A company that packs goods at several warehouses wraps loads too heavy or too tall for a turntable. It needs a self-propelled pallet stretch wrapper: a cart that drives itself round a standing load and winds film on it from pallet to top. One person starts it, and walks it by hand to the next load. The company's own fitters repair it and pay for the parts, so they want hand tools, trade parts and few electronics.

People walk nearby. If the cart runs into someone, it must stand before anything hard reaches them. Nothing that descends may crush a foot. EN 415-6 applies.

The maker is a sheet-metal and welding shop with lathes. It can bend lengths up to 2.5 m, and can spend at most 10,000 euro on tooling for any one part.

| Need | Target or limit |
|---|---|
| Volume | 400 a year |
| Selling price | about 8,000 euro |
| Loads | from 600 x 600 mm; up to 2.1 m high with pallet |
| Lowest film edge | 100 mm above the floor or less |
| Film reel (given) | 500 mm wide, core 76 mm, up to 300 mm across, 20 kg |
| Film pull | set by hand, up to 130 N |
| Travel speed | 65 m/min |
| Free lane beside the load | 1.3 m |
| Overall height | 2.9 m |
| Mass | 350 kg |
| Running time per charge | 2.5 h; recharged overnight from 100-240 V |
| Floor | indoor, level, dry; friction 0.6 or more |
| Transport between sites | truck forks 100 x 40 mm, 300 mm between centres |

## Design

**What the cart has to push, lift and stop**

- Drive: rolling drag is about 317 kg x 9.81 x 0.03 = 93 N. With 130 N of film pull, the wheels need 223 N at 1.08 m/s.
- Lift: a 20 kg reel and about 33 kg of carriage and trolley weigh 520 N.
- Stop: from 65 m/min, within the give of a soft nose.

**Finding the way round a load**

1. *A spring and a feeler wheel steer.* A steering motor with a scanner would follow any shape, but adds a drive, a sensor and software to the price and to the fitters' work. Here a tension spring turns the front wheels toward the load, and a 320 mm feeler wheel on the same head pushes them straight. The spring gives 23 to 30 N m straight ahead. The feeler stands 348 mm ahead of the kingpin, so it presses on the load with 66 to 86 N. Three spring holes set this.

2. *One differential axle drives both rear wheels.* At 39 degrees of steering the turning radius is 595/tan 39 = 735 mm. With wheels 314 mm either side of the middle, the outer one runs 2.5 times as far as the inner. A solid axle would scrub; two wheel motors would need two drives. The bought 350 W axle gives 40 N m, or 40/0.15 = 267 N, against 223 N.

3. *A kingpin of 30 mm turns in two 6206 bearings.* The spring can throw the released head against its polyurethane buffer with an estimated 470 N m, still to be tested. At 102 mm radius that is 4.6 kN, and 5.8 kN on the upper bearing, whose static rating is about 11 kN. Even if evenly spread, the moment presses the lever's two flats with 470,000/(12 x 20.4^2/4) = 376 N/mm2; S355 yields at 355, so they must grow.

4. *A tiller folds down for walking.* Two tension springs hold it up. Two torsion springs return it from full drop with 25 N m against 21 N m of weight. The automatic cycle runs only with the tiller upright.

**Reaching 2.1 m**

5. *The mast is fixed.* A telescopic one would be shorter at rest, but 2.9 m of height allows a plain box. Two folded shells of 2 mm S235, 2,190 mm long, fit the press brake's 2.5 m. They form a section of 260 x 240 mm with a slot behind for the carriage and a screwed strip in front for access.

6. *It leans 4 degrees forward.* The carriage hangs behind the rear axle. Over 1,800 mm of lift its weight moves 1,800 x sin 4 = 126 mm toward the wheelbase. The 50 kg of batteries stand 289 mm ahead of the axle and roughly balance reel and carriage. Two anti-tip rollers stand at the tail.

7. *A chain lifts.* A screw of 5 mm lead would need 924 rpm for 77 mm/s; a 20 mm screw over 2.1 m whirls at about 550. An 08B chain on a 15-tooth sprocket needs 24 rpm. The worm gearmotor is rated at 650 N against 520 N, and locks itself. If the chain fails, a sprung catch bites a rack of 40 mm pitch; the blow of that fall must be worked out before release.

8. *The trolley runs on four 52 mm rollers in two channels*, 260 mm apart in height, to carry the overhang.

**Pulling the film**

9. *A friction brake sets the pull.* Powered pre-stretch would save film, but adds a motor, its drive and power leads to the moving carriage. The price decides against it. A shoe presses on a 70 mm drum above a rubber roller of 70 mm. The knob sets the spring between 77 and 461 N. Friction lifts the shoe slightly, so 461 N gives 461/1.12 x 0.4 x 35 mm = 5.8 N m, or 165 N of film pull with a new lining. The spring is 39 mm long when free; one of 38 mm would leave only 120 N once the lining is worn to its limit. A cam releases the shoe for threading.

**Meeting people**

10. *The nose is a foam loop on 0.8 mm spring strip*, held by two rocking shoes. Each shoe works two limit switches, so pushes from ahead and from the flanks both trip. An open switch shorts the motors, and the rear tyres skid.

11. *A loose plate hangs under the whole carriage base, and out to a full reel's rim.* If it ended with the base, about 100 mm of a full reel would overhang it, and come down to 47 mm above the floor. A foot lifts the plate; its switch opens after 3.5 mm of a 10 mm gap. Two hardened rods in four ball bushes keep it from cocking. It is 5 mm thick, so that it lifts before it bends far. With its rods it weighs 52 N, and an estimated 63 N lift it at the rim.

12. *Stop button and guards act on both channels of a safety relay.*

**Power and leads**

13. *Two 12 V, 75 Ah lead batteries.* Lithium would be lighter, but dearer, and the weight is needed ahead of the axle. At 80% use and 500 W their rated capacity lasts 1.8 x 0.8/0.5 = 2.9 h; at a draw of 21 A lead batteries give about 80% of that, or 2.3 h. The 10 A charger takes 100-240 V and needs about 8 h.

14. *Carriage leads hang in an energy chain inside the mast.* The tiller's lead passes through the hollow kingpin, and hangs in a loop that pays out as the tiller drops. On the main board, plugs share a type and pin count only where their pin-out is the same.

**How the pieces are made**

- Chassis, mast, trolley, head and carriage: laser-cut and folded S235, with S355 at some loaded pieces; welded, then powder coated. The pivot holes of head, tiller fork and bumper lugs are made in line after welding.
- Kingpin housing, journals, spindle and pins: turned. The drum is cast iron, turned with its fins.
- Hood lid, hood band, pod and mast cap: 3 mm ABS, vacuum-formed. Injection tools for a hood over 900 mm long would break the tooling limit.
- Brake cover, tiller cap, hinge block and nose inserts: small enough for simple injection moulds.
- Track channels, fork pockets and roller tubes: sawn stock.
- Bought: axle, gearmotor, wheels, bearings, chain, switches, batteries, charger, gas spring.

**Order of assembly**

1. Weld and coat the frames; fit anti-tip rollers, axle and wheels.
2. Fit bumper switches and shoes, then the steering head, feeler and bumper loop.
3. Fit out the mast lying down: idler, trolley, gearmotor, chain, leads, front strip, cap.
4. Hang the mast by its eye, land it on two toothed seats, shim and bolt it with eight M12.
5. Fit the panel pod, carriage, rollers and brake.
6. Fit charger, main board and batteries, then hood and tiller; load a reel and test every stop and sensor.

For service the lid tips forward 75 degrees on a gas spring. The mast's front strip comes off with ten screws.

**Check against the brief**

| Target | Verdict |
|---|---|
| 400 a year | not shown: the hours for about 8 a week must be worked out, and each tool quoted against 10,000 euro; no part needs a large injection mould |
| Price | not costed, to be done before release; passive steering, friction brake, single drive axle, lead batteries and formed hood serve it |
| Load height 2.1 m | met: upper film edge reaches 2.35 m |
| Loads from 600 x 600 | to be tested; below 800 mm the feeler arm must be moved to its second pair of holes, and the corner sensor along its slot |
| Lowest film edge | met: 60 mm, against 100 mm |
| Reel | met: 500 mm wide on 74 mm hubs; at 300 mm across it clears the nearest roller by 31 mm, and the lift sum counts its 20 kg |
| Film pull 130 N | to be tested: 165 N with a new lining at friction 0.4. The spring loses 38 N per mm of wear, or 88 N at the lining's limit of 2.3 mm, which leaves (461 - 88)/1.12 x 0.4 = 133 N, so close that the lining's friction must be measured first. The lowest pull is 77/1.12 x 0.4 = 28 N, twice what a spring of 38 mm would give. At full pull 130 x 1.08 = 140 W heats the drum, whose temperature under its ABS cover must be worked out |
| 65 m/min | missed aloft and at corners: the controller slows the cart to 55 as the carriage rises, and must slow it at corners for the sake of the feeler's guard; a question to the buyer is whether that will do |
| Lane 1.3 m | met beside the load as drawn: 1,170 mm with a full reel, which leaves 130 mm for the reel's guard; path round corners to be tested |
| Height | met: 2,590 mm of 2,900 mm |
| Mass | met as drawn: 317 kg of 350 kg, or about 327 kg with 90 Ah batteries, which leaves 23 kg for the guards, not yet weighed |
| 2.5 h, overnight charge | missed: 2.9 h at rated capacity, but about 2.3 h at a 21 A draw. It needs 90 Ah batteries (2.3 x 90/75 = 2.8 h), some 10 kg heavier, and room for them; they charge in 8 x 90/75 = 9.6 h, still overnight |
| Stop on contact | at the nose to be tested: estimated 212 mm at friction 0.6, against 209 mm of fold plus 28 mm of foam; missed right at each shoe's pin, where the bumper is dead, and at the feeler wheel, its arm, a full reel and the sensing plate's rim, which reach beyond the bumper and trip no switch when they run into someone. These need soft guards with switches in the stop circuit, as deep as the stopping distance asks. At a corner the load leaves the feeler's guard less room, so the cart must slow down there; the lane must then be worked out again |
| Foot protection, EN 415-6 | to be tested: the sensing plate reaches the full reel's rim, 398 mm from the nearest rod, and must trip when lifted there. A 4 mm plate that ended with the base would bend by an estimated 2.5 mm under 36 N at 294 mm; this one bends by 2.5 x 63/36 x (398/294)^3 x (4/5)^3 = 5.6 mm at the rim, and by about 3.5 mm at the base's corner. With 3.5 mm to the switch and 1.5 mm to standstill, that takes 8.5 mm of the 10 mm gap. The rest of EN 415-6 is still to be checked |
| Truck forks | met: pockets 114 x 44 mm inside, 300 mm apart; raise the carriage first |
| Hand tools, trade parts, few electronics | missed at the lift gearmotor (see below) and at the purpose-made main and panel boards: trade controllers must replace these, or the buyer be asked |

Known weak spots:

- The nose has little reserve on a floor of friction 0.6; on a slicker one the speed must be set lower.
- The bumper is dead right at each shoe's pin; a safety edge must cover that spot.
- The feeler may shift very light loads; the least mass that withstands its push must be worked out.
- The lift gearmotor comes out only through the mast's foot, so the mast must come off first; the 96 mm front opening must be widened there to pass its 112 mm gearbox, whose screws must come within reach from that side.
- Sensor leads with the same pin-out still fit each other's sockets, so each is tried at the final test.

Open points, not yet in the model that follows:

- These hold up its release: guards for feeler, reel and the sensing plate's rim, edges at the shoe pins.
- So do these: larger batteries and room for them, slowing at corners, to a speed that follows from the depth of the feeler's guard, and the buyer's answer on speed.
- And these: larger flats on kingpin and steering lever, a way out for the lift gearmotor, trade controllers or the buyer's consent to the two boards, the costing, and the sums for the catch's blow and the drum's heat.

design.py (build123d, millimetres) builds the pieces and their assembly, and ends with product, the parts list, where each made piece names the folder of its shop programs. Its other words: bodies: what moves as one, the first standing still; joins: how the copies of a body hold; joints: a tree, each at 0 in the pose drawn; stops: copies that meet at the end of a range; loops: pins that close a linkage; couples: gears, screws, belts and cables; followers: pushed along until they touch; rolls: how it runs on the floor; springs: their two ends; cables: drawn only; order: each copy with the way it comes from, and how far; show: about six seconds of the product at work; along: threaded on before the wire is fixed; bends: pressed aside as the other moves; yearly: how many are made in a year; spec: the ratings, loads, sizes and flows of such a product; drives: what moves each axis; tools: tool points with their payload; unit: two parts of one bought reducer or screw. Part 1 of 5:

FILE: design.py
"""Self-propelled pallet stretch wrapper with a friction-brake film carriage. x runs to the rear, y to its right, z up; the origin lies under the rear axle."""
import functools
import math

from build123d import *


# ---- Chassis ----
FLOOR_Z, FLOOR_T = 35, 5
DECK_Z, DECK_T = 272, 8  # top face
UNDER_DECK = DECK_Z - DECK_T
FRONT_X, REAR_X = -420, 190
SKIRT_Y, SKIRT_T = 350, 5
RAIL_Y, RAIL_T = 272, 6  # outer face
RELIEF_X, RELIEF_Y, RELIEF_Z = -340, 62, 168  # room for the feeler arm at full right lock
POCKET_W, POCKET_H, POCKET_WALL, POCKET_L, POCKET_Y = 120, 50, 3, 600, 150  # fork entries
COVER_T, COVER_SCREWS = 3, [(166, 106), (166, 232)]  # rear cover
CHEEK_T, CHEEK_TOP = 6, 780
RIB, RIB_X, RIB_FOOT, RIB_L = (10, 8), (-70, -20), 365, 355  # two ribs on each cheek, along the mast
SHIM_T, SEAT_T = 1, 8  # the cheeks stand a shim clear of the mast, and its foot lands on two seats
CORNER_X, CORNER_Y, CORNER_Z, CORNER_T = -440, (-330, -262), (160, 218), 2  # the cover above the bumper's left end
TIP_AT, TIP_D, TIP_W = (160, 50), 60, 26  # anti-tip rollers, 20 above the floor and 17 on loaded tyres: they clear a ramp of 6 degrees, and catch the cart before it overbalances at 10
HAND_HOLE = (-400, -280, -70, 70, 20)  # in the floor, to reach the inner bumper switches
STRAP_AT = (-80, 92)  # antistatic strap on the front wall: y, z

# ---- Traction: a bought differential axle, 350 W, 40:1 ----
WHEEL_D, WHEEL_W, WHEEL_Y = 300, 68, 280  # inner face
AXLE_Z = WHEEL_D / 2
DISC_D, DISC_T, DISC_PCD = 280, 3, 220
TREAD_BLOCKS, TREAD_GROOVE = 24, (6, 7, 22)  # grooves in each shoulder: deep, wide, long
PAD_X, PAD_Y, PAD_PITCH, LUG_T = -34, 238, 84, 10
LAY_AT, MOTOR_AT = (73.5, 0), (109, 29.5)
FIRST_STAGE, SECOND_STAGE = 80 / 12, 84 / 14
TRACTION_D, TRACTION_FROM, TRACTION_TO = 90, 45, 185
RELEASE_Y, RELEASE_L = 24, 122  # the brake's hand release reaches through the rear cover

# ---- Steering head, drawn about its kingpin ----
KINGPIN_X, STEER_ANGLE = -595, -29
STEER_LOCK = 45
HOUSING_Z, HOUSING_L, HOUSING_PCD = 248, 80, 92
HEAD_Y, HEAD_T, HEAD_TOP, HEAD_FRONT, HEAD_REAR = 40, 8, 222, -168, 78
FRONT_D, FRONT_W, FRONT_HUB, FRONT_Y = 200, 50, 58, 100
LEVER_Z, LEVER_T, LEVER_FLATS = 331, 12, 22
LEVER_TAIL, LEVER_R, LEVER_HALF, LEVER_POST = -26, 110, 24, (64, 19)  # its rounded end is the corner counter's cam; the spring's post by radius and angle
ANCHOR_AT, ANCHOR_PITCH, POST_RISE = (-444, -278), 14, 34  # the spring's three settings give 23 to 30 N m straight ahead and 7 to 12 at the right lock
LOCK_R, LOCK_T = 97, 10  # the lever meets a gusset at the left lock
CUSHION_ANGLE, CUSHION_R, CUSHION_Z = 40, 102, LEVER_Z + LEVER_T / 2 - DECK_Z  # the spring throws the lever onto a buffer, which it squeezes from this angle to the right lock
BUFFER_POST_T, BUFFER_POST_HEAD = 20, 16
COUNTER_ANGLE, COUNTER_R, SENSOR_GAP = -42, 150, 2.5  # corner counter
COUNTER_SLOT, COUNTER_SET = 20, 8  # it switches from 24 to 35 degrees right along its slot: set to 25 for pallets, and to 34 for loads under 800
TUBE_W, TUBE_H, TUBE_R, TUBE_WALL = 75, 45, 20, 2  # flat oval tube of tiller and feeler arm

# ---- Tiller ----
TILLER_PIVOT, TILLER_DROP = (-140, 143), 60
TILLER_X, TILLER_FOOT, TILLER_KNEE, TILLER_R, TILLER_BEND, TILLER_END = HEAD_FRONT - TUBE_H / 2, 205, 540, 400, 62, 245
FORK_T, FORK_Y, FORK_TOP, FORK_HEEL, FORK_SCREWS = 6, 41.7, 357, (-156, 214), (232, 285, 338)
FRONT_ROD, REAR_ROD, ROD_D, TILLER_SPRING_Y = (-169, 183), (62, 187), 12, 64.5
RETURN_WIRE, RETURN_R, RETURN_TURNS, RETURN_PITCH, RETURN_PRELOAD = 5, 24, 4, 5.5, 15  # two torsion springs give 25 N m at full drop, against 21 of weight
TILLER_BUFFER, TILLER_SENSOR_AT = (20, 40), (-58, 198)  # the automatic cycle runs only while this switch sees the tiller upright
FOOT_PLATE_T, FOOT_PLATE_NOTCH = 6, (6, 16)  # a plate in the tube's foot takes the buffer's blow; its notch by end and half width
GRIP_D, GRIP_WALL, GRIP_FROM, GRIP_LEAD, GRIP_TURN, GRIP_R, GRIP_SIDE, GRIP_SPAN = 20, 2, 0, 5, 34, 55, 158, 205
CAP_L, CAP_PLUG, TRAVEL_BUTTON_Y = 16, 12, 15

# ---- Feeler ----
ARM_ROOT, ARM_HEADING, ARM_RISE, ARM_SLOPE, ARM_R = (25, 240), 135, 100, 31, 135
ARM_KNEE, ARM_PIN, ARM_L = 262, 528, 606  # along the arm in plan
ARM_PLATE_T, ARM_SCREWS = 12, [(38, -12), (60, 12)]
ARM_SPARES, ARM_SETBACK = [(x, -y) for x, y in ARM_SCREWS], 3  # for loads under 800 its screws go into a second pair of holes, which turns the arm back: a load of 600 x 600 then passes the hood at 60
ARM_SLEEVE, ARM_SLEEVE_L = (35, 5), TUBE_H - 2 * TUBE_WALL - 0.4  # inside the arm, between the nuts of the pin
FEELER_D, FEELER_W, FEELER_Z, FEELER_HUB, FEELER_TOP = 320, 118, 145, 76, 455

# ---- Bumper ----
BUMPER_X, BUMPER_R, BUMPER_FLARE, BUMPER_END = -746, 312, 6, -447
BUMPER_Z, BUMPER_H, BUMPER_T, STRIP_T, STRIP_H = 38, 116, 60, 0.8, 100
HOOP_Z = BUMPER_Z + BUMPER_H / 2
RIVET_ANGLES, RIVET_Z = (-64, 0, 64), 24
SHOE_T, SHOE_X, SHOE_L, SHOE_END, SHOE_SCREWS = 5, -436.5, 100, 338, (45, 85)
KNUCKLE, KNUCKLE_L, KNUCKLE_AT, SHOE_SWING = 30, 68.5, 16, 4  # each shoe rocks both ways on an upright pin
SHOE_LUG_T, SHOE_LUG_GAP, SHOE_ARM_H, SHOE_ARM_END = 8, 71, 60, 190
SHOE_SPRINGS, STRIKER_Y, INNER_STRIKER_Y = (301, 224), 322, 203  # a spring and a switch stand on each side of the pin
SWITCH_X, PLUNGER_OUT, PLUNGER_TRAVEL, SWITCH_HOLES = -414, 8, 6, [(30, -10), (30, 10)]  # the contacts open after 2 of travel
SWITCH_PRESET, SWITCH_BRACKET_T, SWITCH_LINK_X = 0.7, 6, -310  # each striker is set so far in, and so trips after 1.25 degrees

# ---- Mast, drawn upright: x to its back, z along it ----
MAST_X, MAST_LEAN = 108, 4
MAST_D, MAST_W, MAST_R, MAST_T, MAST_FOOT, MAST_TOP = 260, 240, 30, 2, 290, 2480
FRONT_GAP, REAR_GAP = 96, 26
PANEL_T, PANEL_W, PANEL_FOOT = 2, 94, 625
STRAP_T, MAST_STRAPS, PANEL_SCREW_Y = 4, range(645, 2446, 450), 30  # the panel unscrews from these, to reach chain, catch and leads
BOLT_X, BOLT_LOW, BOLT_HIGH = (-80, -38), 330, 751
BRIDGE_X, BRIDGE_T, BRIDGE_H, BRIDGES = -20, 6, 60, (BOLT_HIGH, 1300, 1900)
BRIDGE_GAP = 0.1  # at the legs of the welded bridges
BRIDGE_SCREWS = [(sum(BOLT_X) / 2, s * 18) for s in (-1, 1)]  # sunk screws keep the motor bridge in the mast until that is bolted up
SEAT_X, SEAT_TOOTH = (-90, 70), [(-4, 0), (1, 12), (15, 12), (20, 0)]  # the tooth enters a notch in the shell, and lines the bolt holes up
RIM_GAP = 0.5  # under the trimmed rims of cap and pod
CAP_H, CAP_R, CAP_WALL, CAP_SCREWS, BEACON_AT = 43, 16, 3, [(2, -26), (2, 26)], (55, -56)
EYE_BORE, EYE_T = 25, 10  # the lifting eye on the cap
# Lift: worm gearmotor, 08B chain, a trolley on four rollers in two channels, and a catch
LIFT = 1800
CHAIN_PITCH, CHAIN_LINKS, TEETH, SPROCKET_Z = 12.7, 344, 15, 345
CHAIN_R = CHAIN_PITCH / 2 / math.sin(math.pi / TEETH)
IDLER_Z = SPROCKET_Z + (CHAIN_LINKS - TEETH) / 2 * CHAIN_PITCH
WORM_RATIO, WORM_OFFSET, GEARBOX_DEPTH, GEARBOX_PCD = 100, 40, 78, 87
GUARD_T, GUARD_SCREWS = 1.5, [(y, SPROCKET_Z - 48) for y in (-20, 20)]
CROWN_X, CROWN_T, CROWN_Z, TENSION_X, TENSION_TOP = -46, 6, 2484, -24, IDLER_Z + 107
TRACK_X, TRACK_W, TRACK_H, TRACK_WALL, TRACK_TOP = 62, 60, 30, 3, 2470
TROLLEY_X, TROLLEY_Y, TROLLEY_T, TROLLEY_FOOT, TROLLEY_TOP, ROLLERS = 30, 82, 8, 325, 645, [(TRACK_X - 0.9, 355), (TRACK_X + 0.9, 615)]  # the overhang presses the lower rollers forward, the upper ones back
FIN_T, BUFFER_H, BUFFER_X = 10, 30, 50
ANCHOR_Z, ANCHOR_BAR, ANCHOR_SCREWS = SPROCKET_Z + 17 * CHAIN_PITCH, 20, [(-15, -CHAIN_PITCH / 2), (-15, CHAIN_PITCH / 2)]
CATCH_X, CATCH_T, CATCH_PIVOT, CATCH_SWING = 20, 8, (54, SPROCKET_Z + 21 * CHAIN_PITCH), 16
CATCH_TIP, CATCH_TAIL, CATCH_STOP, CATCH_POST = (38, -55), -71, (-68, 15.5), (-71, -90)  # about its pivot
CATCH_SPRING_X, HOOK_GROOVE = 14, 4
CATCH_WASHER_T = 1.6  # the pivot's shoulder of 10 seats on this hard washer: the catch floats by 2, and by 1.1 in the thickest plate
RACK_PITCH, RACK_TIP = 40, 97
FOOT_SENSOR_Y, FOOT_SENSOR_Z, FLAG_X, FLAG_Y, FLAG_Z = -60, TROLLEY_FOOT + 10, 5, -52, 625  # the foot switch sees the trolley pass, the head switch the head of a bolt on it
HEAD_SENSOR_Z = FLAG_Z + LIFT - 4
# The carriage's leads hang in an energy chain behind the tracks, and leave along the fin's top edge
ECHAIN_X, ECHAIN_W, ECHAIN_H, ECHAIN_R, ECHAIN_ENDS, ECHAIN_BRACKET = 114, 24, 15, 28, (545, 1480), 30
ECHAIN_Y = (FIN_T / 2 + 11.5, FIN_T / 2 + 11.5 + 2 * ECHAIN_R)
ECHAIN_FIN_SCREWS, ECHAIN_WALL_SCREWS = [(ECHAIN_X + s * 6, ECHAIN_ENDS[0] + 15) for s in (-1, 1)], [(ECHAIN_Y[1], ECHAIN_ENDS[1] - z) for z in (8, 22)]
FIN_TIES = [(106, 630), (150, 552)]

# ---- Panel pod, drawn on the mast's left face ----
POD_Z, POD_W, POD_TOP, POD_FOOT, POD_DRAFT, POD_WALL = 1450, 168, 240, -230, 8, 3
POD_H, POD_SLOPE, POD_CHIN, CHIN_FALL = 54, 5.5, -158, 25  # height of its face at the middle
POD_RECESS, RECESS_HALF, DISPLAY_FIELD = 3, 54, (-19, 200)  # display and dial lie in one recess, the buttons in another
POD_SCATTER = 0.04  # the formed wall comes out up to so much thicker, on its outside
POD_BRACKETS, POD_SCREW_H, POD_LEAD = (195, -22), 12, (-55, -70)
DISPLAY_AT, DISPLAY_W, DISPLAY_H, DIAL_AT, DIAL_D = 112, 60, 40, 15, 62
BUTTONS, STOP_AT = [(x, -52) for x in (-33, 0, 33)], -98
PANEL_PLUGS = {"link": (-27, -65), "buttons": (2, -84), "stop": (24, -70)}  # on the back of the panel board
PANEL_BOARD, PANEL_BOARD_AT, PANEL_BOARD_DROP, PANEL_POSTS = (96, 180), 85, 14, [(x, y) for x in (-40, 40) for y in (-80, 80)]

# ---- Film carriage, drawn upright at the foot of its travel; it leans with the mast ----
CARRIAGE_AT = (-65, 0, -14)  # its origin in the mast
BACK_X, BACK_Y, BACK_T, BACK_DEPTH = 245, 75, 4, 45
BASE_Z, PLATE_T, BRAKE_Z, BRAKE_END = 34, 10, 596, 442
MOUNT_FOOT, MOUNT_TOP = 350, 545
MOUNT_SCREWS = [(y, z) for y in (-48, 48) for z in (375, 520)]
REEL_AT, REEL_D, REEL_W, REEL_Z, CORE_D = (380, -247), 205, 500, 50, 76
REEL_POST_L, UPPER_HUB_Z, REEL_COLLARS, BASE_DRAINS = 470, 420, (93.5, 406, 482.5), [(360, 55), (360, -100)]
ROLLER_AT, ROLLER_D, ROLLER_TUBE = (312, 0), 70, (60, 2.5)
HELPERS_AT, HELPER_TUBE, ROLLER_FOOT, ROLLER_TOP = [(405, -54), (405, 54)], (28, 2), 48, 575
ROLLER_SEAT, ROLLER_PLAY, SEAT_LEAD = 28.01, 0.8, 0.5  # H7, a sliding fit for 6001 bearings; the upper ones float by what the welded frame strays
PAD_SCREWS, PAD_DOWELS = [(264, -48), (264, 48)], [(264, -26), (264, 26)]
HOOD_SCREWS = [(x, y) for x in (283, 424) for y in (-58, 58)]
PHOTOCELL_AT = (272, 565)
# Trip plate under the base: a foot lifts it, and the cone on one of its rods opens a switch after 3.5 of its travel
TRIP_T, TRIP_TRAVEL, TRIP_FRONT, TRIP_REACH, TRIP_RODS = 5, 10, 214, 150, [(BACK_X - 15, y) for y in (-55, 55)]
TRIP_GUIDE_Z, TRIP_GUIDE_T, TRIP_CONE_Z, TRIP_RAMP, TRIP_LIFT = 225, 8, 262, 30, 4
TRIP_HOLE, BUSH_PITCH, BUSH_SEAT = 13, 32, 1.9  # the rods run in ball bushes, whose screws are tightened with the rods in them
# Film brake: a lined shoe on a drum
SHOE_Z, DRUM_D, LINING_T, ARM_PIVOT, CAM_AT, CAM_D, CAM_FLAT = 620, 70, 4, (362, 50), (338, -48), 24, 5.5
CAM_GAP, NUT_TOP = 4.5, 17  # the gap lets the lining wear by 2.3
SCALE_TICKS, TICK = 5, (0.8, 6, 0.4)  # beside the pointer's slot: wide, long, deep
DRUM_FINS, FIN_ROOT = range(26, 51, 6), 15  # the drum's cooling fins draw air in through the plate, and out toward the mast
PLATE_VENTS, COVER_VENTS = [(x, s * y) for x, y in ((310, 46), (378, 28)) for s in (-1, 1)], range(-45, 46, 18)
ARM_BACK, NUT_X, POST_X, POST_T, KNOB_TRAVEL = 366, 398, 419, 12, 5
CLIP_PLAY, CLIP_GROOVE = 1, 1.05  # spindle and cam have end play for the thickest plate; the spring holds the spindle on its collar, and the cam rests on its shoulder
BRAKE_COVER_H, BRAKE_COVER_WALL, COVER_POST = 76, 2.5, 60

# ---- Electrics on the deck ----
BATTERY, BATTERY_X, TRAY_T, TRAY_Y, TIE_ROD_Y = (260, 170, 205), -289, 3, 215, 192
BATTERY_Y, TRAY_X = 89, 146
TRAY_SCREWS = [(x, y) for x in (-70, 70) for y in (-197, 197)]
CHARGER_Z, CHARGER_SCREWS = 100, [(y, z) for y in (-108, 108) for z in (-40, 40)]
BOARD, BOARD_AT, BOARD_RISE, BOARD_POSTS = (170, 100), (-25, 205), 15, [(x, y) for x in (-79, 79) for y in (-44, 44)] + [(-19, -44), (19, -44)]
TERMINALS, TERMINAL_Y, TERMINAL_PITCH = {"traction": -50, "supply": 0, "lift": 50}, -42, 15  # along the main board's inner edge: M5 screws for supply and traction
PLUG_ROWS = {  # keyed plugs in two rows on the main board, with their pins
    43: {"right bumper": 4, "left bumper": 4, "trip": 4, "relay": 12, "charger": 2, "contactor": 4, "brake": 2, "siren": 2, "beacon": 2},
    32: {"logic": 2, "tiller": 3, "upright": 3, "corner": 3, "photocell": 3, "foot": 3, "head": 3, "pulse": 3, "panel": 12},
}
PLUG_SERIES = {"brake": "XA", "tiller": "XA", "contactor": "XA", "relay": "XA", "charger": "PH", "logic": "VH"}  # JST, the rest XH: only leads of one pin-out share a series and pin count
PLUGS = {name: (sum(2.5 * n + 6 for n in list(row.values())[:k]) + 1.25 * row[name] - 68, y) for y, row in PLUG_ROWS.items() for k, name in enumerate(row)}
LID_SCREWS = [(x, y) for x in (-99, 99) for y in (-30, 30)]
UNITS = BREAKER_AT, CONTACTOR_AT, FUSES_AT, SIREN_AT, RELAY_AT = [(x, -215) for x in (-95, -10, 34, 75)] + [(140, -172)]
CABLE_HOLES = [(-100, 40, 40), (-166, -308, 20), (-166, 308, 20)]

# ---- Hood: a vacuum-formed band round the deck, and a lid that tips forward above the seam ----
HOOD_WALL = 3
HOOD_NOSE, HOOD_RIM, SEAM_Z, SEAM_TILT, SEAM_GAP = -682, 270, 381, 3, 2.5
BAND_DEPTH, BAND_LEDGE, BAND_EDGE, BAND_END, ARCH_R = 205, 36, 10, 912, 164
LID_SKIRT, LID_LEAN, LID_HALF = 45, 0.075, 351  # the skin runs on below the seam; its sides lean in; half width
LID_ROWS = [  # the lid's inside: x, half width, crown, fullness, valley (None: the pocket round the mast), fin, scoop, bow in plan
    (-683, 20, 350, 2.3, 0, 0, 0, 0),
    (-682, 52, 380, 2.3, 0, 0, 0, 0),
    (-670, 118, 410, 2.4, 0, 0, 0, 0),
    (-646, 188, 441, 2.5, 0, 0, 0, 0),
    (-608, 254, 474, 2.7, 0, 0, 0, 0),
    (-560, 296, 509, 2.9, 0, 0, 0, 4),
    (-510, 316, 537, 3.1, 0, 0, 0, 20),
    (-480, 325, 551, 3.25, 0, 0, 0, 36),
    (-465, 328, 555, 3.3, 1, 0, 0, 40),
    (-453, 330, 558, 3.35, -15, 0, 0, 40),
    (-430, 333, 564, 3.5, -18, 2, 0, 38),
    (-380, 339, 575, 3.8, -16, 12, 0, 22),
    (-300, 345, 589, 4.4, -11, 26, 0, 6),
    (-210, 349, 601, 5.0, 1, 39, 8, 0),
    (-135, 351, 609, 5.7, 12, 48, 18, 0),
    (-102, 351, 612, 6.0, 18, 51, 22, 0),
    (-87, 351, 613, 6.1, 20, 53, 25, 0),
    (-81, 351, 613, 6.1, 0, 54, 26, 0),
    (-58, 351, 614, 6.2, None, 55, 28, 0),
    (-38, 351, 615, 6.4, None, 57, 31, 0),
    (-18, 351, 616, 6.5, None, 59, 34, 0),
    (-4, 351, 617, 6.6, None, 60, 35, 0),
    (4, 351, 617, 6.6, None, 61, 0, 0),
    (20, 351, 617, 6.5, None, 62, 0, 0),
    (65, 349, 617, 6.0, None, 68, 0, 0),
    (106, 342, 616, 5.1, None, 78, 0, -3),
    (134, 334, 613, 4.5, None, 81, 0, -6),
    (155, 324, 598, 4.2, None, 52, 0, -6),
    (174, 308, 560, 4.0, None, 14, 0, -4),
    (193, 280, 487, 3.8, None, 0, 0, 0),
    (201, 250, 430, 3.8, None, 0, 0, 0),
    (203, 232, 405, 3.8, None, 0, 0, 0),
]
LID_TOP = [  # across the top at full width: y, and its share of valley, fin and scoop
    (55, 1, 0, 0), (108, 1, 0, 0), (130, 1, 0, 0), (141, 0.9, 0, 0), (149, 0.4, 0.4, 0), (154, 0, 0.96, 0), (169, 0, 1.05, 0),
    (184, 0, 0.72, 0), (205, 0, 0.1, 0), (218, 0, 0, 0), (228, 0, 0, 0.1), (244, 0, 0, 1.15), (268, 0, 0, 0.6), (293, 0, 0, 0), (304, 0, 0, 0),
]
LID_SIDE = (0.92, 0.8, 0.6, 0.3, 0)  # heights down the side, as shares of the shoulder's
BAND_PLAN = [  # half the band's inside, from the nose back, along the seam: x and y at the seam, then BAND_DEPTH below it
    (-2, 0, -4, 0), (0, 40, -2, 44), (12, 92, 6, 100), (42, 184, 16, 210), (78, 252, 34, 292), (128, 295, 86, 333),
    (212, 324, 192, 347), (352, 345, 345, 359), (530, 353, 530, 363), (720, 353, 720, 363), (800, 346, 800, 361), (852, 318, 856, 336),
    (882, 268, 890, 280), (890, 205, 896, 210), (891, 168, 897, 178), (897, 143, 902, 151), (920, 142, 922, 146), (950, 135, 954, 140), (960, 70, 966, 72), (960, 0, 966, 0),
]
ARM_RELIEF = (-415, 10, 303, 12)  # the rim steps up over the feeler arm: from, to, height, radius
BAND_BRACKETS, BAND_BRACKET_T, BAND_PADS = [(420, 323), (860, 228)], 6, (860, 141)  # along the seam
LAMP, LAMP_T = [(84, -55), (112, -16), (255, -27), (283, -39), (299, -74), (250, -74)], 2  # nose insert, seen from ahead: y, and z from the seam
VENT, VENT_X = [(228, 611), (246, 594), (284, 605)], -7  # the dark wall at the end of each scoop
HINGE_AT, HINGE_Y, HINGE_T, HINGE_R, HINGE_WEB, LID_OPENS = (-648, 305), 76, 6, (88, 102), (-622, -586, 425), 75
# A gas spring on the right gooseneck holds the lid open with 21 N m, against 9 from the tiller, and takes 13 J to push back, against the 5 of its blow.
# Shut, it points at the hinge, so that the lid's weight keeps the last 20 degrees
STRUT_L, STRUT_STROKE, STRUT_RISE, STRUT_ANGLE, STRUT_REACH, STRUT_FOOT = 265, 100, 9, 41, 266, 52

# ---- Frames ----
STEER = Pos(KINGPIN_X, 0, 0) * Rot(0, 0, STEER_ANGLE)
MAST = Pos(MAST_X, 0, 0) * Rot(0, -MAST_LEAN, 0)
CARRIAGE = MAST * Pos(CARRIAGE_AT)
SEAM = Pos(HOOD_NOSE, 0, SEAM_Z) * Rot(0, -SEAM_TILT, 0)
AXLE = Pos(0, 0, AXLE_Z) * Rot(90, 0, 0)
POD = MAST * Pos(0, -MAST_W / 2, POD_Z) * Rot(90, 0, 0)
FACE = Pos(0, 0, POD_H) * Rot(-POD_SLOPE, 0, 0)  # the pod's face, in the pod
FIELD = FACE * Pos(0, 0, -POD_RECESS)  # the floor of its recesses
ARM = STEER * Pos(*ARM_ROOT, HEAD_TOP - TUBE_H / 2) * Rot(0, 0, ARM_HEADING)
GRIP = STEER * Pos(TILLER_X + TILLER_R, 0, TILLER_KNEE) * Rot(0, TILLER_BEND, 0) * Pos(-TILLER_R, 0, 0)  # where the tiller's bend ends
RELIEF = Plane(origin=(-180, 180, 0), x_dir=(1, 1, 0), z_dir=(1, -1, 0))
X, Y, Z = Vector(1, 0, 0), Vector(0, 1, 0), Vector(0, 0, 1)
SIDES = (-1, 1)
FOOT = (Align.CENTER, Align.CENTER, Align.MIN)


def at(point, up=Z, along=None):
    """A place at point, with its z axis along up."""
    up = Vector(up)
    return Plane(origin=point, z_dir=up, x_dir=along or (Y if abs(up.X) > 0.99 * up.length else X)).location


def spot(place, x=0, y=0, z=0):
    return (place * Pos(x, y, z)).position


def way(place, x, y, z):
    return spot(place, x, y, z) - place.position


def polar(r, angle, about=(0, 0)):
    return (about[0] + r * math.cos(math.radians(angle)), about[1] + r * math.sin(math.radians(angle)))


def swung(point, angle, about):
    turned_by = Vector(point[0] - about[0], point[1] - about[1]).rotate(Axis.Z, angle)
    return (about[0] + turned_by.X, about[1] + turned_by.Y)


def on_mast(x, z):
    """The x and z of a point of the mast's middle plane."""
    return swung((MAST_X + x, z), MAST_LEAN, (MAST_X, 0))


def both_sides(half):
    """An outline that is symmetric about the x axis, from its half."""
    return half + [(p[0], -p[1], *p[2:]) for p in half[::-1]]


def outline(corners, plane=Plane.XY):
    """A sketch through corners (x, y) or (x, y, radius)."""
    with BuildSketch() as sketch:
        area = sum(a[0] * b[1] - a[1] * b[0] for a, b in zip(corners, corners[1:] + corners[:1]))
        Polygon(*[p[:2] for p in corners][::1 if area > 0 else -1], align=None)
        for p in corners:
            if p[2:] and p[2]:
                fillet(sketch.vertices().sort_by_distance((*p[:2], 0))[0], p[2])
    return plane * sketch.sketch


def folded(middle, thick, radius, plane=Plane.XY):
    """The section of a sheet that is folded along its middle line, with that radius inside."""
    with BuildSketch() as sketch:
        with BuildLine():
            FilletPolyline(*middle, radius=radius + thick / 2)
        trace(line_width=thick)
    return plane * sketch.sketch


def circles(spots, d, plane=Plane.XY):
    with BuildSketch(plane) as sketch:
        with Locations(*spots):
            Circle(d / 2)
    return sketch.sketch


def pierce(spots, d, plane=Plane.XY, reach=500):
    """Holes square to the plane, reaching so far to each side of it."""
    extrude(circles(spots, d, plane), amount=reach, both=True, mode=Mode.SUBTRACT)


def trim(corners, plane):
    """Keeps what lies within an outline, seen square to the plane."""
    extrude(outline(corners, plane), amount=1000, both=True, mode=Mode.INTERSECT)


def turned(*profile):
    """A body of revolution about z, from its half section (radius, z)."""
    with BuildPart() as part:
        revolve(outline(list(profile), Plane.XZ), Axis.Z)
    return part.part


def ring(bore, d, length):
    return turned((bore / 2, 0), (d / 2, 0), (d / 2, length), (bore / 2, length))


def plate(corners, thick, *holes):
    """A flat blank on z = 0, with holes (spots, diameter)."""
    with BuildPart() as part:
        extrude(outline(corners), amount=thick, dir=Z)
        for spots, d in holes:
            pierce(spots, d)
    return part.part


def box(x0, x1, y0, y1, r=0):
    return [(x0, y0, r), (x1, y0, r), (x1, y1, r), (x0, y1, r)]


# ---- Sizes that follow from the others ----
LOW_BUFFER = round(on_mast(BUFFER_X + 4, DECK_Z + BUFFER_H)[0])
STRIP_R = BUMPER_R - BUMPER_T - STRIP_T
BUMPER_LEG = round((BUMPER_END - BUMPER_X - polar(STRIP_R, 90 + BUMPER_FLARE)[0]) / math.cos(math.radians(BUMPER_FLARE)))
BRIDGE_Y, MOTOR_BRIDGE_Y = [MAST_W / 2 - MAST_T - gap - BRIDGE_T for gap in (BRIDGE_GAP, SHIM_T)]  # inside their legs
CHEEK_Y = MAST_W / 2 + SHIM_T
CATCH_EYE = CHAIN_R - CATCH_PIVOT[0]
TRIP_Z = BASE_Z - TRIP_TRAVEL  # the trip plate's top face
TRIP_ROLLER = ROD_D / 2 + 5 - TRIP_LIFT  # from the rod's axis to that of the switch's roller
TRIP_SWITCH_Z = TRIP_CONE_Z + (ROD_D / 2 + 5 / math.cos(math.radians(TRIP_RAMP)) - TRIP_ROLLER) / math.tan(math.radians(TRIP_RAMP))
TRIP_SWITCH_Y = TRIP_RODS[0][1] + TRIP_ROLLER - 5 + PLUNGER_OUT
LID_STOP = swung((45, 12), LID_OPENS, (0, 0))
STRUT_ANCHOR, STRUT_PIN = [polar(r, STRUT_ANGLE) for r in (STRUT_REACH, sum(HINGE_R) / 2)]  # about the lid's hinge
INNER_Z = FLOOR_Z + FLOOR_T + POCKET_H + SWITCH_BRACKET_T + 15  # the inner bumper switches stand on the fork pockets
STRIKERS = [(s * y, z) for y, z in ((STRIKER_Y, HOOP_Z), (INNER_STRIKER_Y, INNER_Z)) for s in SIDES]
BUSH_SCREWS = [(x, y + s * BUSH_PITCH / 2) for x, y in TRIP_RODS for s in SIDES]


# ---- Hood ----
def seam_z(x):
    return SEAM_Z + (x - HOOD_NOSE) * math.tan(math.radians(SEAM_TILT))


def lid_section(x, half, crown, full, valley, fin, scoop, bow):
    """The control points of one section of the lid, from its left foot over the top to its right foot."""
    base, side = seam_z(x) - LID_SKIRT, []
    for k, (y, in_valley, in_fin, in_scoop) in enumerate(LID_TOP):
        y = y * half / LID_HALF if x < 0 else min(y, 180 + (y - 180) * (half - 180) / (LID_HALF - 180))
        shoulder = (crown - base) * (1 - (y / half) ** full) ** (1 / full)
        z = base + shoulder + (valley or 0) * in_valley + fin * in_fin - scoop * in_scoop
        if valley is None and k < 5:
            z = base - 20 if k < 3 else z - (z - base) * (0.9, 0.2)[k - 3]
        side.append((y, z))
    for share in LID_SIDE:
        y = half * (1 - (share * shoulder / (crown - base)) ** full) ** (1 / full)
        side.append((y - LID_LEAN * (share * shoulder - LID_SKIRT * min(1, shoulder / 150)), base + share * shoulder))
    return [Vector(x + bow * min(abs(y) / 150, 1) ** 2, y, z) for y, z in [(-y, z) for y, z in side[::-1]] + side]


def refined(rows):
    """Twice as many rows, nearer to the smooth curve that the given ones steer."""
    out = [rows[0]]
    for k in range(len(rows) - 1):
        out.append([(a + b) / 2 for a, b in zip(rows[k], rows[k + 1])])
        if k < len(rows) - 2:
            out.append([(a + 6 * b + c) / 8 for a, b, c in zip(*rows[k:k + 3])])
    return out + [rows[-1]]


def controls(points):
    """The control points of a spline that runs through these."""
    out = points
    for _ in range(4):
        out = [p + b - (a + 4 * b + c) / 6 for p, a, b, c in zip(points, out[:1] + out, out, out[1:] + out[-1:])]
    return out


@functools.cache
def lid_skin(grow=0):
    """The lid's inside, or a face so far outside it, lofted through its sections in the seam's frame."""
    rows = refined(refined(list(zip(*refined(list(zip(*[lid_section(*row) for row in LID_ROWS])))))))
    if grow:
        offsets = [[(b - a).cross(d - c).normalized() * grow for a, b, c, d in zip(before, after, row[:1] + row, row[1:] + row[-1:])]
                   for before, row, after in zip(rows[:1] + rows, rows, rows[1:] + rows[-1:])]
        offsets = [controls(row) for row in offsets]
        rows = [[p + n for p, n in zip(*pair)] for pair in zip(rows, offsets)]
    sections = [Wire(Edge.make_bspline(list(row), [0] * 3 + list(range(len(row) - 2)) + [len(row) - 3] * 3, 3)) for row in rows]
    return SEAM.inverse() * Shell.make_loft(sections).face()


def above(skin, z):
    """What lies above z of a skin, and its rim there in ten lengths."""
    face = min(skin.split(Plane.XY.offset(z)), key=lambda part: len(part.edges()))
    return face, Wire([face.edge().trim(k / 10, (k + 1) / 10) for k in range(10)])


def closed(*faces):
    return Solid(Shell(faces)).fix()


@functools.cache
def make_lid():
    (inside, inner_rim), (outside, outer_rim) = above(lid_skin(), SEAM_GAP), above(lid_skin(HOOD_WALL), SEAM_GAP)
    with BuildPart() as lid:
        add(closed(outside, inside, Face(outer_rim, [inner_rim])), clean=False)
    return lid.part


@functools.cache
def lid_room():
    """The room under the lid: the shape of its forming tool."""
    inside, rim = above(lid_skin(), -4)
    return closed(inside, Face(rim))


def band_outline(depth, grow):
    """The band's plan, so far below the seam, and grown square to its sloping wall."""
    ends = [[Vector(p[k], p[k + 1], z) for p in BAND_PLAN] for k, z in ((0, 0), (2, -BAND_DEPTH))]
    loops = [half + [Vector(p.X, -p.Y, p.Z) for p in half[-2:0:-1]] for half in ends]
    for _ in range(2):
        loops = [[q for a, b, c in zip(loop[-1:] + loop, loop, loop[1:] + loop[:1]) for q in ((a + 6 * b + c) / 8, (b + c) / 2)] for loop in loops]
    level = [top + (foot - top) * (depth / BAND_DEPTH) for top, foot in zip(*loops)]
    points = []
    for before, here, after, top, foot in zip(level[-1:] + level, level, level[1:] + level[:1], *loops):
        out = Z.cross(after - before).normalized()
        points.append(here + out * grow * math.hypot(1, out.dot(foot - top) / BAND_DEPTH))
    first = len(points) // 2  # the seam lies in the scrap behind
    return Wire(Edge.make_spline(points[first:] + points[:first], periodic=True, parameters=list(range(len(points) + 1))))


@functools.cache
def band_skin(grow, below=BAND_DEPTH):
    """The band's wall, rounded edge and flat top, so far outside the forming tool, and its rim."""
    r = BAND_EDGE - HOOD_WALL + grow
    fuller = [(k * math.pi / 6, r + grow / 8 * (0 < k < 3)) for k in range(4)]
    edge = [band_outline(BAND_EDGE - full * math.sin(a), grow - r + full * math.cos(a)) for a, full in fuller]
    rim = band_outline(below, grow)
    return [Shell.make_loft([rim, edge[0]], ruled=True).face(), Shell.make_loft(edge).face(), Face(edge[-1])], rim


def band_opening():
    """What is routed out of the band's top, inside its ledge."""
    return both_sides([(BAND_LEDGE, 70, 60), (100, 215, 90), (215, 290, 200), (520, 316, 300), (830, 310, 50), (846, 128, 10), (BAND_END + 30, 128)])


def arm_relief():
    start, end, z, r = ARM_RELIEF
    return [(start - 80, z - 160), (start, z, r), (end, z, r), (end + 80, z - 160)]


def band_foot():
    """What is cut from the band's foot, seen from the side: the rim is level as far as the wheel arches; the tails behind them hang lower."""
    with BuildSketch() as foot:
        add(outline(box(HOOD_NOSE - 50, 0, 0, HOOD_RIM)))
        with Locations((0, AXLE_Z)):
            Circle(ARCH_R)
    return foot.sketch


def make_band():
    (inside, inner_rim), (outside, outer_rim) = band_skin(0), band_skin(HOOD_WALL)
    with BuildPart() as band:
        add(closed(*outside, *inside, Face(outer_rim, [inner_rim])))
        split(bisect_by=Plane.YZ.offset(BAND_END), keep=Keep.BOTTOM)
        extrude(Plane(SEAM.inverse() * Plane.XZ.location) * band_foot(), amount=400, both=True, mode=Mode.SUBTRACT)
        extrude(outline(arm_relief(), Plane(SEAM.inverse() * RELIEF.location)), amount=-400, mode=Mode.SUBTRACT)
        extrude(outline(band_opening(), Plane.XY.offset(-HOOD_WALL - 1)), amount=10, mode=Mode.SUBTRACT)
        pierce([(x, s * y) for x, y in BAND_BRACKETS for s in SIDES], 6.6, reach=HOOD_WALL + 1)
    return band.part


def band_nose(grow):
    """The band as a solid, so far outside its skin."""
    return Solid.make_loft([band_outline(depth, HOOD_WALL + grow) for depth in (0, 110)], ruled=True)


def nose_patch(corners, thick):
    """A skin on the band, within an outline seen from ahead; it leaves room for its adhesive."""
    with BuildPart() as patch:
        add(band_nose(thick))
        extrude(outline(corners, Plane.YZ.offset(-20)), amount=180, dir=X, mode=Mode.INTERSECT)
        add(band_nose(0.1), mode=Mode.SUBTRACT)
    return patch.part


def make_lamp(side):
    """A dark lens bonded to the nose."""
    return nose_patch([(side * y, z, 4) for y, z in LAMP], LAMP_T)


def make_vent(side):
    """A dark blade bonded against the wall that ends a scoop."""
    with BuildPart() as vent:
        extrude(outline([(side * y, z, 1.5) for y, z in VENT], Plane.YZ.offset(VENT_X)), amount=20, dir=X)
        wall = SEAM * lid_skin(HOOD_WALL)
        add(min(vent.part.split(wall, Keep.ALL), key=lambda part: part.center().X), mode=Mode.REPLACE)
    return vent.part


def hinge_block_screws():
    return [(sum(HINGE_WEB[:2]) / 2, s * 40) for s in SIDES]


def hinge_block_body(inset):
    """The hinge block as a solid, so far inside its skin; its top follows the lid."""
    x0, x1, z = HINGE_WEB
    with BuildPart() as body:
        extrude(outline(box(x0 + inset, x1 - inset, inset - 60, 60 - inset, 6 - inset), Plane.XY.offset(z)), amount=90, taper=1, dir=Z)
        add(Pos(0, 0, -1.3 * inset) * SEAM * lid_room(), mode=Mode.INTERSECT)
    return body.part


def hinge_block_hollow():
    """The room inside the block, round its two screw bosses."""
    with BuildPart() as hollow:
        add(hinge_block_body(3))
        extrude(circles(hinge_block_screws(), 9, Plane.XY.offset(HINGE_WEB[2])), amount=90, taper=-0.7, mode=Mode.SUBTRACT)
    return hollow.part


def make_hinge_block():
    """Bonded into the lid's nose."""
    foot = Plane.XY.offset(HINGE_WEB[2])
    with BuildPart() as block:
        add(hinge_block_body(0))
        add(hinge_block_hollow(), mode=Mode.SUBTRACT)
        pierce(hinge_block_screws(), 3.4, foot, 16)
        extrude(circles(hinge_block_screws(), 5, foot.offset(16)), amount=70, taper=-0.7, mode=Mode.SUBTRACT)
    return block.part


def make_lid_hinge():
    """Two goosenecks that reach over the band's ledge, folded from one blank; drawn about their axis."""
    x0, x1, z = HINGE_WEB[0] - HINGE_AT[0], HINGE_WEB[1] - HINGE_AT[0], HINGE_WEB[2] - HINGE_AT[1]
    y, (inner, outer) = HINGE_Y - HINGE_T / 2, HINGE_R
    with BuildPart() as hinge:
        extrude(folded([(-y, -20), (-y, z - HINGE_T / 2), (y, z - HINGE_T / 2), (y, -20)], HINGE_T, 10, Plane.YZ), amount=120, both=True)
        with BuildSketch(Plane.XZ):
            Circle(outer)
            Circle(inner, mode=Mode.SUBTRACT)
            add(outline([(x0, -7), (outer, -7), (outer, z), (x0, z)]), mode=Mode.INTERSECT)
            add(outline([(x0, z + 1), (x0, inner - 1), (x1, inner - 12), (x1, z + 1)]))
            add(outline(box(0, inner + 5, -7, 7)))
            Circle(11)
        extrude(amount=100, both=True, mode=Mode.INTERSECT)
        pierce([(0, 0)], 8.2, Plane.XZ)
        pierce([((x0 + x1) / 2, s * 40) for s in SIDES], 4.5, Plane.XY.offset(z), HINGE_T + 1)
        pierce([STRUT_PIN], 6, Plane.XZ.offset(-y), HINGE_T)
    return hinge.part


def make_strut_post():
    """Stands on the deck, and takes the gas spring's upper ball."""
    (x, z), foot = STRUT_ANCHOR, DECK_Z - HINGE_AT[1]
    return plate([(x + 10 - STRUT_FOOT, foot), (x + 10, foot), (x + 10, z + 12, 8), (x - 12, z + 12, 8)], HINGE_T, ([STRUT_ANCHOR], 6))


def make_strut_stud():
    """A gas spring's ball stud, M6; it seats at z = 0."""
    with BuildPart() as stud:
        add(turned((0, STRUT_RISE), (2.2, STRUT_RISE), (2.2, 0), *shank(6, 10)))
        extrude(hexagon(8), amount=3)
        with Locations((0, 0, STRUT_RISE)):
            Sphere(4)
    return stud.part


def strut_half(x, along, *profile):
    """One half of the extended gas spring: a ball socket, and what leaves it, by its half section."""
    ball = (x, 0, STRUT_RISE)
    with BuildPart() as half:
        with Locations(ball):
            add(turned((0, -2.4), (6.5, -2.4), (6.5, 5.6, 1.2), (0, 5.6)))
        with Locations(at(ball, along)):
            add(turned((0, 5.2), (4, 5.2), (4, 16), *profile))
        with Locations(ball):
            Sphere(4.1, mode=Mode.SUBTRACT)
    return half.part


def make_strut_tube():
    return strut_half(0, X, (7.5, 16, 3), (7.5, 146, 1.5), (3.1, 146), (3.1, 22), (0, 22))


def make_strut_rod():
    return strut_half(STRUT_L, -X, (3, 16), (3, 141), (0, 141))


# ---- Standard parts, to their standards' sizes ----
ACROSS_FLATS = {3: 5.5, 4: 7, 5: 8, 6: 10, 8: 13, 10: 16, 12: 18, 16: 24, 20: 30, 24: 36}


def hexagon(flats, z=0):
    with BuildSketch(Plane.XY.offset(z)) as sketch:
        RegularPolygon(flats / 2, 6, major_radius=False)
    return sketch.sketch


def shank(d, length):
    return [(d / 2, 0), (d / 2, 0.08 * d - length), (0.42 * d, -length), (0, -length)]


@functools.cache
def make_bolt(d, length):
    """ISO 4017."""
    with BuildPart() as bolt:
        add(turned((0, 0), *shank(d, length)))
        extrude(hexagon(ACROSS_FLATS[d]), amount={6: 4, 8: 5.3, 10: 6.4, 12: 7.5, 16: 10}[d])
    return bolt.part


@functools.cache
def make_cap_screw(d, length):
    """ISO 4762."""
    head = {4: 7, 5: 8.5, 6: 10, 8: 13}[d]
    with BuildPart() as screw:
        add(turned((0, d), (head / 2 - 0.5, d), (head / 2, d - 0.5), (head / 2, 0), *shank(d, length)))
        extrude(hexagon(d - 1 - (d > 6), d), amount=-0.55 * d, mode=Mode.SUBTRACT)
    return screw.part


@functools.cache
def make_button_screw(d, length):
    """ISO 7380."""
    head, high, key = {3: (5.7, 1.65, 2), 4: (7.6, 2.2, 2.5), 5: (9.5, 2.75, 3), 6: (10.5, 3.3, 4), 8: (14, 4.4, 5)}[d]
    with BuildPart() as screw:
        add(turned((0, high), (0.36 * head, high, 0.7 * high), (head / 2, 0.15 * high), (head / 2, 0), *shank(d, length)))
        extrude(hexagon(key, high), amount=-0.6 * high, mode=Mode.SUBTRACT)
    return screw.part


@functools.cache
def make_sunk_screw(d, length):
    """ISO 10642."""
    with BuildPart() as screw:
        add(turned((0, 0), (1.12 * d, 0), (d / 2, -0.62 * d), *shank(d, length)[1:]))
        extrude(hexagon(0.625 * d), amount=-0.45 * d, mode=Mode.SUBTRACT)
    return screw.part


@functools.cache
def make_tapping_screw(d, length):
    return turned((0, 0.83 * d), (0.62 * d, 0.83 * d), (0.95 * d, 0.48 * d), (0.95 * d, 0), (d / 2, 0), (d / 2, 0.8 * d - length), (0.1 * d, -length), (0, -length))


@functools.cache
def make_set_screw(d, length):
    """ISO 4026."""
    with BuildPart() as screw:
        add(turned((0, 0), *shank(d, length)))
        extrude(hexagon(d / 2), amount=-0.4 * length, mode=Mode.SUBTRACT)
    return screw.part


@functools.cache
def make_nut(d, high, collar=0):
    """A hexagon nut; a self-locking one has a collar."""
    with BuildPart() as nut:
        extrude(hexagon(ACROSS_FLATS[d]), amount=high)
        Cylinder(0.46 * ACROSS_FLATS[d], high + collar, align=FOOT)
        Cylinder(d / 2, high + collar, align=FOOT, mode=Mode.SUBTRACT)
    return nut.part


@functools.cache
def make_weld_nut():
    """DIN 929, M12."""
    with BuildPart() as nut:
        extrude(hexagon(19), amount=10)
        pierce([(0, 0)], 12)
    return nut.part


@functools.cache
def make_clinch_nut():
    return turned((2, -0.9), (2.7, -0.9), (2.7, 0), (3.95, 0), (3.95, 2), (2, 2))


@functools.cache
def make_grommet(hole, bore, panel, d):
    """The panel's outer face is at z = 0."""
    r, flange = hole / 2, d / 2
    return turned((bore / 2, 2, 0.4), (flange, 2, 0.8), (flange, 0), (r, 0), (r, -panel), (flange, -panel), (flange, -panel - 2, 0.8), (bore / 2, -panel - 2, 0.4))


@functools.cache
def make_ring(bore, d, length):
    """A washer, shim or collar; also a coil spring, drawn as its envelope without its hooks."""
    return ring(bore, d, length)


@functools.cache
def make_circlip(groove, d, thick):
    with BuildPart() as clip:
        add(ring(groove, d, thick))
        with Locations((d / 2, 0, 0)):
            Box(d, 0.35 * groove, 3 * thick, mode=Mode.SUBTRACT)
    return clip.part


@functools.cache
def make_bearing(bore, d, width, outer):
    """One ring of a sealed ball bearing."""
    between = bore + 0.32 * (d - bore)
    return ring(between + 0.6, d, width) if outer else ring(bore, between, width)


@functools.cache
def make_bush(bore, d, flange, flange_t, length):
    return turned((bore / 2, flange_t), (flange / 2, flange_t), (flange / 2, 0), (d / 2, 0), (d / 2, flange_t - length), (bore / 2, flange_t - length))

@functools.cache
def make_ball_bush():
    """Linear ball bush 12 x 21 x 30; the outer face of its flange is at z = 0."""
    with BuildPart() as bush:
        Cylinder(21, 6, align=FOOT)
        trim(box(-13.5, 13.5, -21, 21), Plane.XY)
        add(turned((0, 0), (10.5, 0), (10.5, 29.5), (10, 30), (0, 30)))
        pierce([(0, 0)], ROD_D + 0.04)
        with Locations(*[(0, s * BUSH_PITCH / 2, 6) for s in SIDES]):
            CounterBoreHole(4.5 / 2, 7.5 / 2, 6 - BUSH_SEAT, 6)
    return bush.part


def make_eye_nut():
    """DIN 582, M10."""
    with BuildPart() as nut:
        with Locations(at((0, 0, EYE_T + EYE_BORE / 2), X)):
            Torus((EYE_BORE + EYE_T) / 2, EYE_T / 2 - 0.1)
        add(turned((0, 0), (EYE_BORE / 2, 0), (EYE_BORE / 2, 3), (EYE_BORE / 2 - 3, EYE_T), (0, EYE_T)))
        pierce([(0, 0)], 10, reach=EYE_BORE)
    return nut.part


@functools.cache
def make_standoff(d, length, stud=0):
    """A hexagon spacer, tapped at its top, with a stud or a second tapped hole below."""
    with BuildPart() as post:
        extrude(hexagon(ACROSS_FLATS[d]), amount=length)
        if stud:
            add(turned((0, 0), *shank(d, stud)))
        extrude(circles([(0, 0)], d, Plane.XY.offset(length)), amount=-min(12, length - 4) if stud else -length, mode=Mode.SUBTRACT)
    return post.part


def make_threaded_rod(d, length):
    return turned((0, 0), *shank(d, length))


def make_pin(d, length):
    """ISO 2338."""
    return turned((0, 0), (0.4 * d, 0), (d / 2, 0.1 * d), (d / 2, length - 0.1 * d), (0.4 * d, length), (0, length))


def make_pad():
    return turned((0, 0), (6, 0), (5.05, -SEAM_GAP), (0, -SEAM_GAP))


def make_key(width, high, length):
    with BuildPart() as key:
        Box(high, width, length, align=(Align.MIN, Align.CENTER, Align.MIN))
    return key.part


@functools.cache
def make_buffer():
    return turned((0, BUFFER_H), (15, BUFFER_H, 3), (15, 0), *shank(8, 8))


@functools.cache
def make_sensor(length=56):
    """Inductive switch, M12; its face is at z = 0."""
    return turned((0, 0), (6, 0), (6, -length), (4, -length - 2), (3, -length - 10), (0, -length - 10))


# ---- Chassis: a weldment of laser-cut plate ----
def make_floor():
    y, notch_x, notch_y = RAIL_Y - RAIL_T, TIP_AT[0] - TIP_D / 2 - 6, POCKET_Y + POCKET_W / 2 + 2
    corners = both_sides([(FRONT_X + SKIRT_T, y), (notch_x, y), (notch_x, notch_y, 6), (REAR_X, notch_y)])
    with BuildPart() as floor:
        add(plate(corners, FLOOR_T, ([(-120, 0), (150, 0)], 20)))  # drains
        extrude(outline(box(*HAND_HOLE)), amount=FLOOR_T, dir=Z, mode=Mode.SUBTRACT)
    return floor.part


def make_rail():
    """Side member, slotted for the axle."""
    x = FRONT_X + SKIRT_T
    with BuildPart() as rail:
        extrude(outline([(x, FLOOR_Z), (REAR_X, FLOOR_Z), (REAR_X, UNDER_DECK), (RELIEF_X, UNDER_DECK), (RELIEF_X, RELIEF_Z, 10), (x, RELIEF_Z)]), amount=RAIL_T, dir=Z)
        with BuildSketch():
            with Locations((REAR_X, AXLE_Z)):
                SlotCenterToCenter(2 * REAR_X, 66)
        extrude(amount=RAIL_T, mode=Mode.SUBTRACT)
        pierce([TIP_AT], 10.5)
        pierce([(SWITCH_LINK_X, INNER_Z)], 12)
        pierce(COVER_SCREWS, 6)
    return rail.part


def make_tip_roller():
    return turned((7.55, 0.5), (TIP_D / 2, 0.5, 3), (TIP_D / 2, TIP_W - 0.5, 3), (7.55, TIP_W - 0.5))


def deck_spots():
    """The deck's tapped holes, by thread."""
    return {
        8: [polar(HOUSING_PCD / 2, a, (KINGPIN_X, 0)) for a in range(45, 360, 90)] + [(BATTERY_X + x, y) for x, y in TRAY_SCREWS] + [(BATTERY_X, s * TIE_ROD_Y) for s in SIDES] + [(LOW_BUFFER, 0)],
        5: [(x, y + s * 30) for x, y in UNITS for s in SIDES] + [(BOARD_AT[0] + x, BOARD_AT[1] + y) for x, y in LID_SCREWS],
        4: [(BOARD_AT[0] + x, BOARD_AT[1] + y) for x, y in BOARD_POSTS],
    }


def make_deck():
    y = SKIRT_Y - SKIRT_T
    corners = both_sides([(-655, 86, 15), (-500, 296, 40), (FRONT_X, 330, 40), (-330, y, 40), (-125, y, 10), (-125, RAIL_Y, 10), (REAR_X - 14, RAIL_Y, 10), (REAR_X, RAIL_Y - 40, 10)])
    access = [(SWITCH_X + u, y + v) for y, _ in STRIKERS[2:] for u, v in SWITCH_HOLES]  # to the screws of the inner bumper switches
    return plate(corners, DECK_T, ([(KINGPIN_X, 0)], 75.5), (access, 12), *[([(x, y)], d) for x, y, d in CABLE_HOLES], *[(spots, d) for d, spots in deck_spots().items()])


def make_front_wall():
    """The front wall and both skirts, folded from one blank; drawn from the floor's level."""
    x, y = FRONT_X + SKIRT_T / 2, SKIRT_Y - SKIRT_T / 2
    with BuildPart() as wall:
        extrude(folded([(-90, -y), (x, -y), (x, y), (-90, y)], SKIRT_T, 2 * SKIRT_T, Plane.XY.offset(FLOOR_Z)), amount=UNDER_DECK - FLOOR_Z, dir=Z)
        pierce([(0, AXLE_Z)], WHEEL_D + 14, Plane.XZ)
        extrude(outline(box(FRONT_X - 10, RELIEF_X, RELIEF_Y, SKIRT_Y + 10), Plane.XY.offset(RELIEF_Z)), amount=200, mode=Mode.SUBTRACT)
        pierce(STRIKERS, 18, Plane.YZ.offset(FRONT_X), 10)
        pierce([(s * y, HOOP_Z) for y in SHOE_SPRINGS for s in SIDES], 6, Plane.YZ.offset(FRONT_X), 10)
        pierce([STRAP_AT], 4, Plane.YZ.offset(FRONT_X), 10)
    return wall.part


def make_fork_pocket():
    with BuildPart() as pocket:
        with BuildSketch(Plane.YZ):
            RectangleRounded(POCKET_W, POCKET_H, 2 * POCKET_WALL)
            RectangleRounded(POCKET_W - 2 * POCKET_WALL, POCKET_H - 2 * POCKET_WALL, POCKET_WALL, mode=Mode.SUBTRACT)
        extrude(amount=POCKET_L)
    return pocket.part


def make_axle_lug():
    return plate(box(-28, 28, -56, 56), LUG_T, ([(0, s * PAD_PITCH / 2) for s in SIDES], 10))


def mast_bolts():
    return [on_mast(x, z) for z in (BOLT_LOW, BOLT_HIGH) for x in BOLT_X]


def make_mast_cheek():
    """The mast is bolted between two of these; drawn in x and z."""
    front, rear = -MAST_D / 2 + MAST_R, 5
    corners = [(-45, DECK_Z), (165, DECK_Z), (165, DECK_Z + 50, 20), (*on_mast(rear, 600), 60), (*on_mast(rear, CHEEK_TOP), 8), (*on_mast(front, CHEEK_TOP), 8), (*on_mast(front, 450), 60)]
    return plate(corners, CHEEK_T, (mast_bolts(), 13.5))


def make_cheek_rib():
    with BuildPart() as rib:
        Box(*RIB, RIB_L, align=FOOT)
    return rib.part


def seat_tooth(play=0):
    """In the mast's x and z, from its foot."""
    return [(x + play * (1 if k > 1 else -1), z + play * bool(z)) for k, (x, z) in enumerate(SEAT_TOOTH)]


def make_mast_seat():
    """Stands on the deck under a side of the mast."""
    top = [on_mast(x, MAST_FOOT + z) for x, z in [(SEAT_X[0], 0), *seat_tooth(), (SEAT_X[1], 0)]]
    return plate([(top[0][0], DECK_Z), *top, (top[-1][0], DECK_Z)], SEAT_T)


def make_mast_shim():
    """Fills the play beside a pair of the mast's bolts."""
    return plate(box(BOLT_X[0] - 18, BOLT_X[1] + 12, -27, 27, 3), SHIM_T, ([(x, 0) for x in BOLT_X], 14), (BRIDGE_SCREWS, 4.5))


def make_switch_bracket():
    """Spans a side box above an outer bumper switch, or lies on a fork pocket under an inner one."""
    return plate(box(12, 48, RAIL_Y - STRIKER_Y, SKIRT_Y - SKIRT_T - STRIKER_Y), SWITCH_BRACKET_T, (SWITCH_HOLES, 4))


def make_corner_cover():
    x, z = CORNER_X + CORNER_T / 2, CORNER_Z[1] - CORNER_T / 2
    with BuildPart() as cover:
        extrude(folded([(x, CORNER_Z[0]), (x, z), (FRONT_X, z)], CORNER_T, 4, Plane.XZ.offset(-CORNER_Y[1])), amount=CORNER_Y[1] - CORNER_Y[0], dir=-Y)
    return cover.part


def make_hinge_lug():
    """Carries the lid's hinge screw and the screw that stops it past centre."""
    return plate([(-7, DECK_Z - HINGE_AT[1]), (26, DECK_Z - HINGE_AT[1]), (20, 56, 8), (-7, 56, 5)], 6, ([(0, 0), LID_STOP], 6))


def make_hood_bracket(which):
    """Stands on the deck, and takes a screw through the band's ledge.."""
    x, _, z = spot(SEAM, BAND_BRACKETS[which][0], 0, -HOOD_WALL - BAND_BRACKET_T / 2)
    slope = math.tan(math.radians(SEAM_TILT))
    with BuildPart() as bracket:
        extrude(folded([(-26, DECK_Z - z), (-26, -26 * slope), (12, 12 * slope)], BAND_BRACKET_T, BAND_BRACKET_T, Plane.XZ), amount=15, both=True)
        pierce([(0, 0)], 6, Plane(Rot(0, -SEAM_TILT, 0)), 5)
    return bracket.part


def make_spring_bracket():
    """Three holes set the steering spring's pull.."""
    with BuildPart() as bracket:
        extrude(folded([(26, DECK_Z - LEVER_Z - LEVER_T), (26, -3), (-14, -3)], 6, 9, Plane.XZ), amount=ANCHOR_PITCH + 14, both=True)
        pierce([(0, k * ANCHOR_PITCH) for k in (-1, 0, 1)], 8.5, reach=7)
    return bracket.part


def make_steering_stop():
    """A gusset that stands square to the lever's edge.."""
    high = LEVER_Z + LEVER_T - DECK_Z
    return plate([(0, 0), (40, 0), (14, high, 4), (0, high)], LOCK_T)


def buffer_post_blank():
    front, back, top = BUFFER_H, BUFFER_H + BUFFER_POST_HEAD, CUSHION_Z + 15
    return plate([(10, 0), (80, 0), (back, top - 30, 20), (back, top, 4), (front, top), (front, top - 40, 10)], BUFFER_POST_T)


def make_buffer_post():
    """A gusset that carries the steering buffer."""
    with BuildPart() as post:
        add(buffer_post_blank())
        pierce([(CUSHION_Z, BUFFER_POST_T / 2)], 8, Plane.YZ)
    return post.part


def make_sensor_bracket():
    """The corner counter is set along its slot.."""
    half, foot = COUNTER_SLOT / 2 + 14, DECK_Z - LEVER_Z - LEVER_T / 2
    with BuildPart() as bracket:
        add(plate([(-half, foot), (half, foot), (half, 12, 8), (-half, 12, 8)], 6))
        with BuildSketch():
            SlotCenterToCenter(COUNTER_SLOT, 12.4)
        extrude(amount=6, mode=Mode.SUBTRACT)
    return bracket.part


def make_rear_cover():
    x, y = REAR_X + COVER_T / 2 + 4, RAIL_Y + COVER_T / 2
    with BuildPart() as cover:
        extrude(folded([(152, -y), (x, -y), (x, y), (152, y)], COVER_T, COVER_T, Plane.XY.offset(FLOOR_Z + FLOOR_T + POCKET_H + 4)), amount=160, dir=Z)
        pierce(COVER_SCREWS, 6.6, Plane.XZ)
        with BuildSketch(Plane.YZ.offset(x)):  # for the brake's hand release
            with Locations((-TRACTION_TO - RELEASE_Y - 8, AXLE_Z + MOTOR_AT[1])):
                SlotCenterToCenter(20, 16)
        extrude(amount=COVER_T, both=True, mode=Mode.SUBTRACT)
    return cover.part


def make_strap():
    """Conductive rubber that trails on the floor."""
    return plate(box(-14, 14, 2 - STRAP_AT[1], 16, 4), 3, ([(0, 0)], 4.5))


# ---- Differential axle, drawn along z; bought as one unit ----
def gear_case(inset):
    with BuildSketch() as sketch:
        with BuildLine() as rims:
            for centre, r in (((0, 0), 73), (LAY_AT, 49), (MOTOR_AT, 47)):
                CenterArc(centre, r - inset, 0, 360)
        make_hull(rims.edges())
    return sketch.sketch
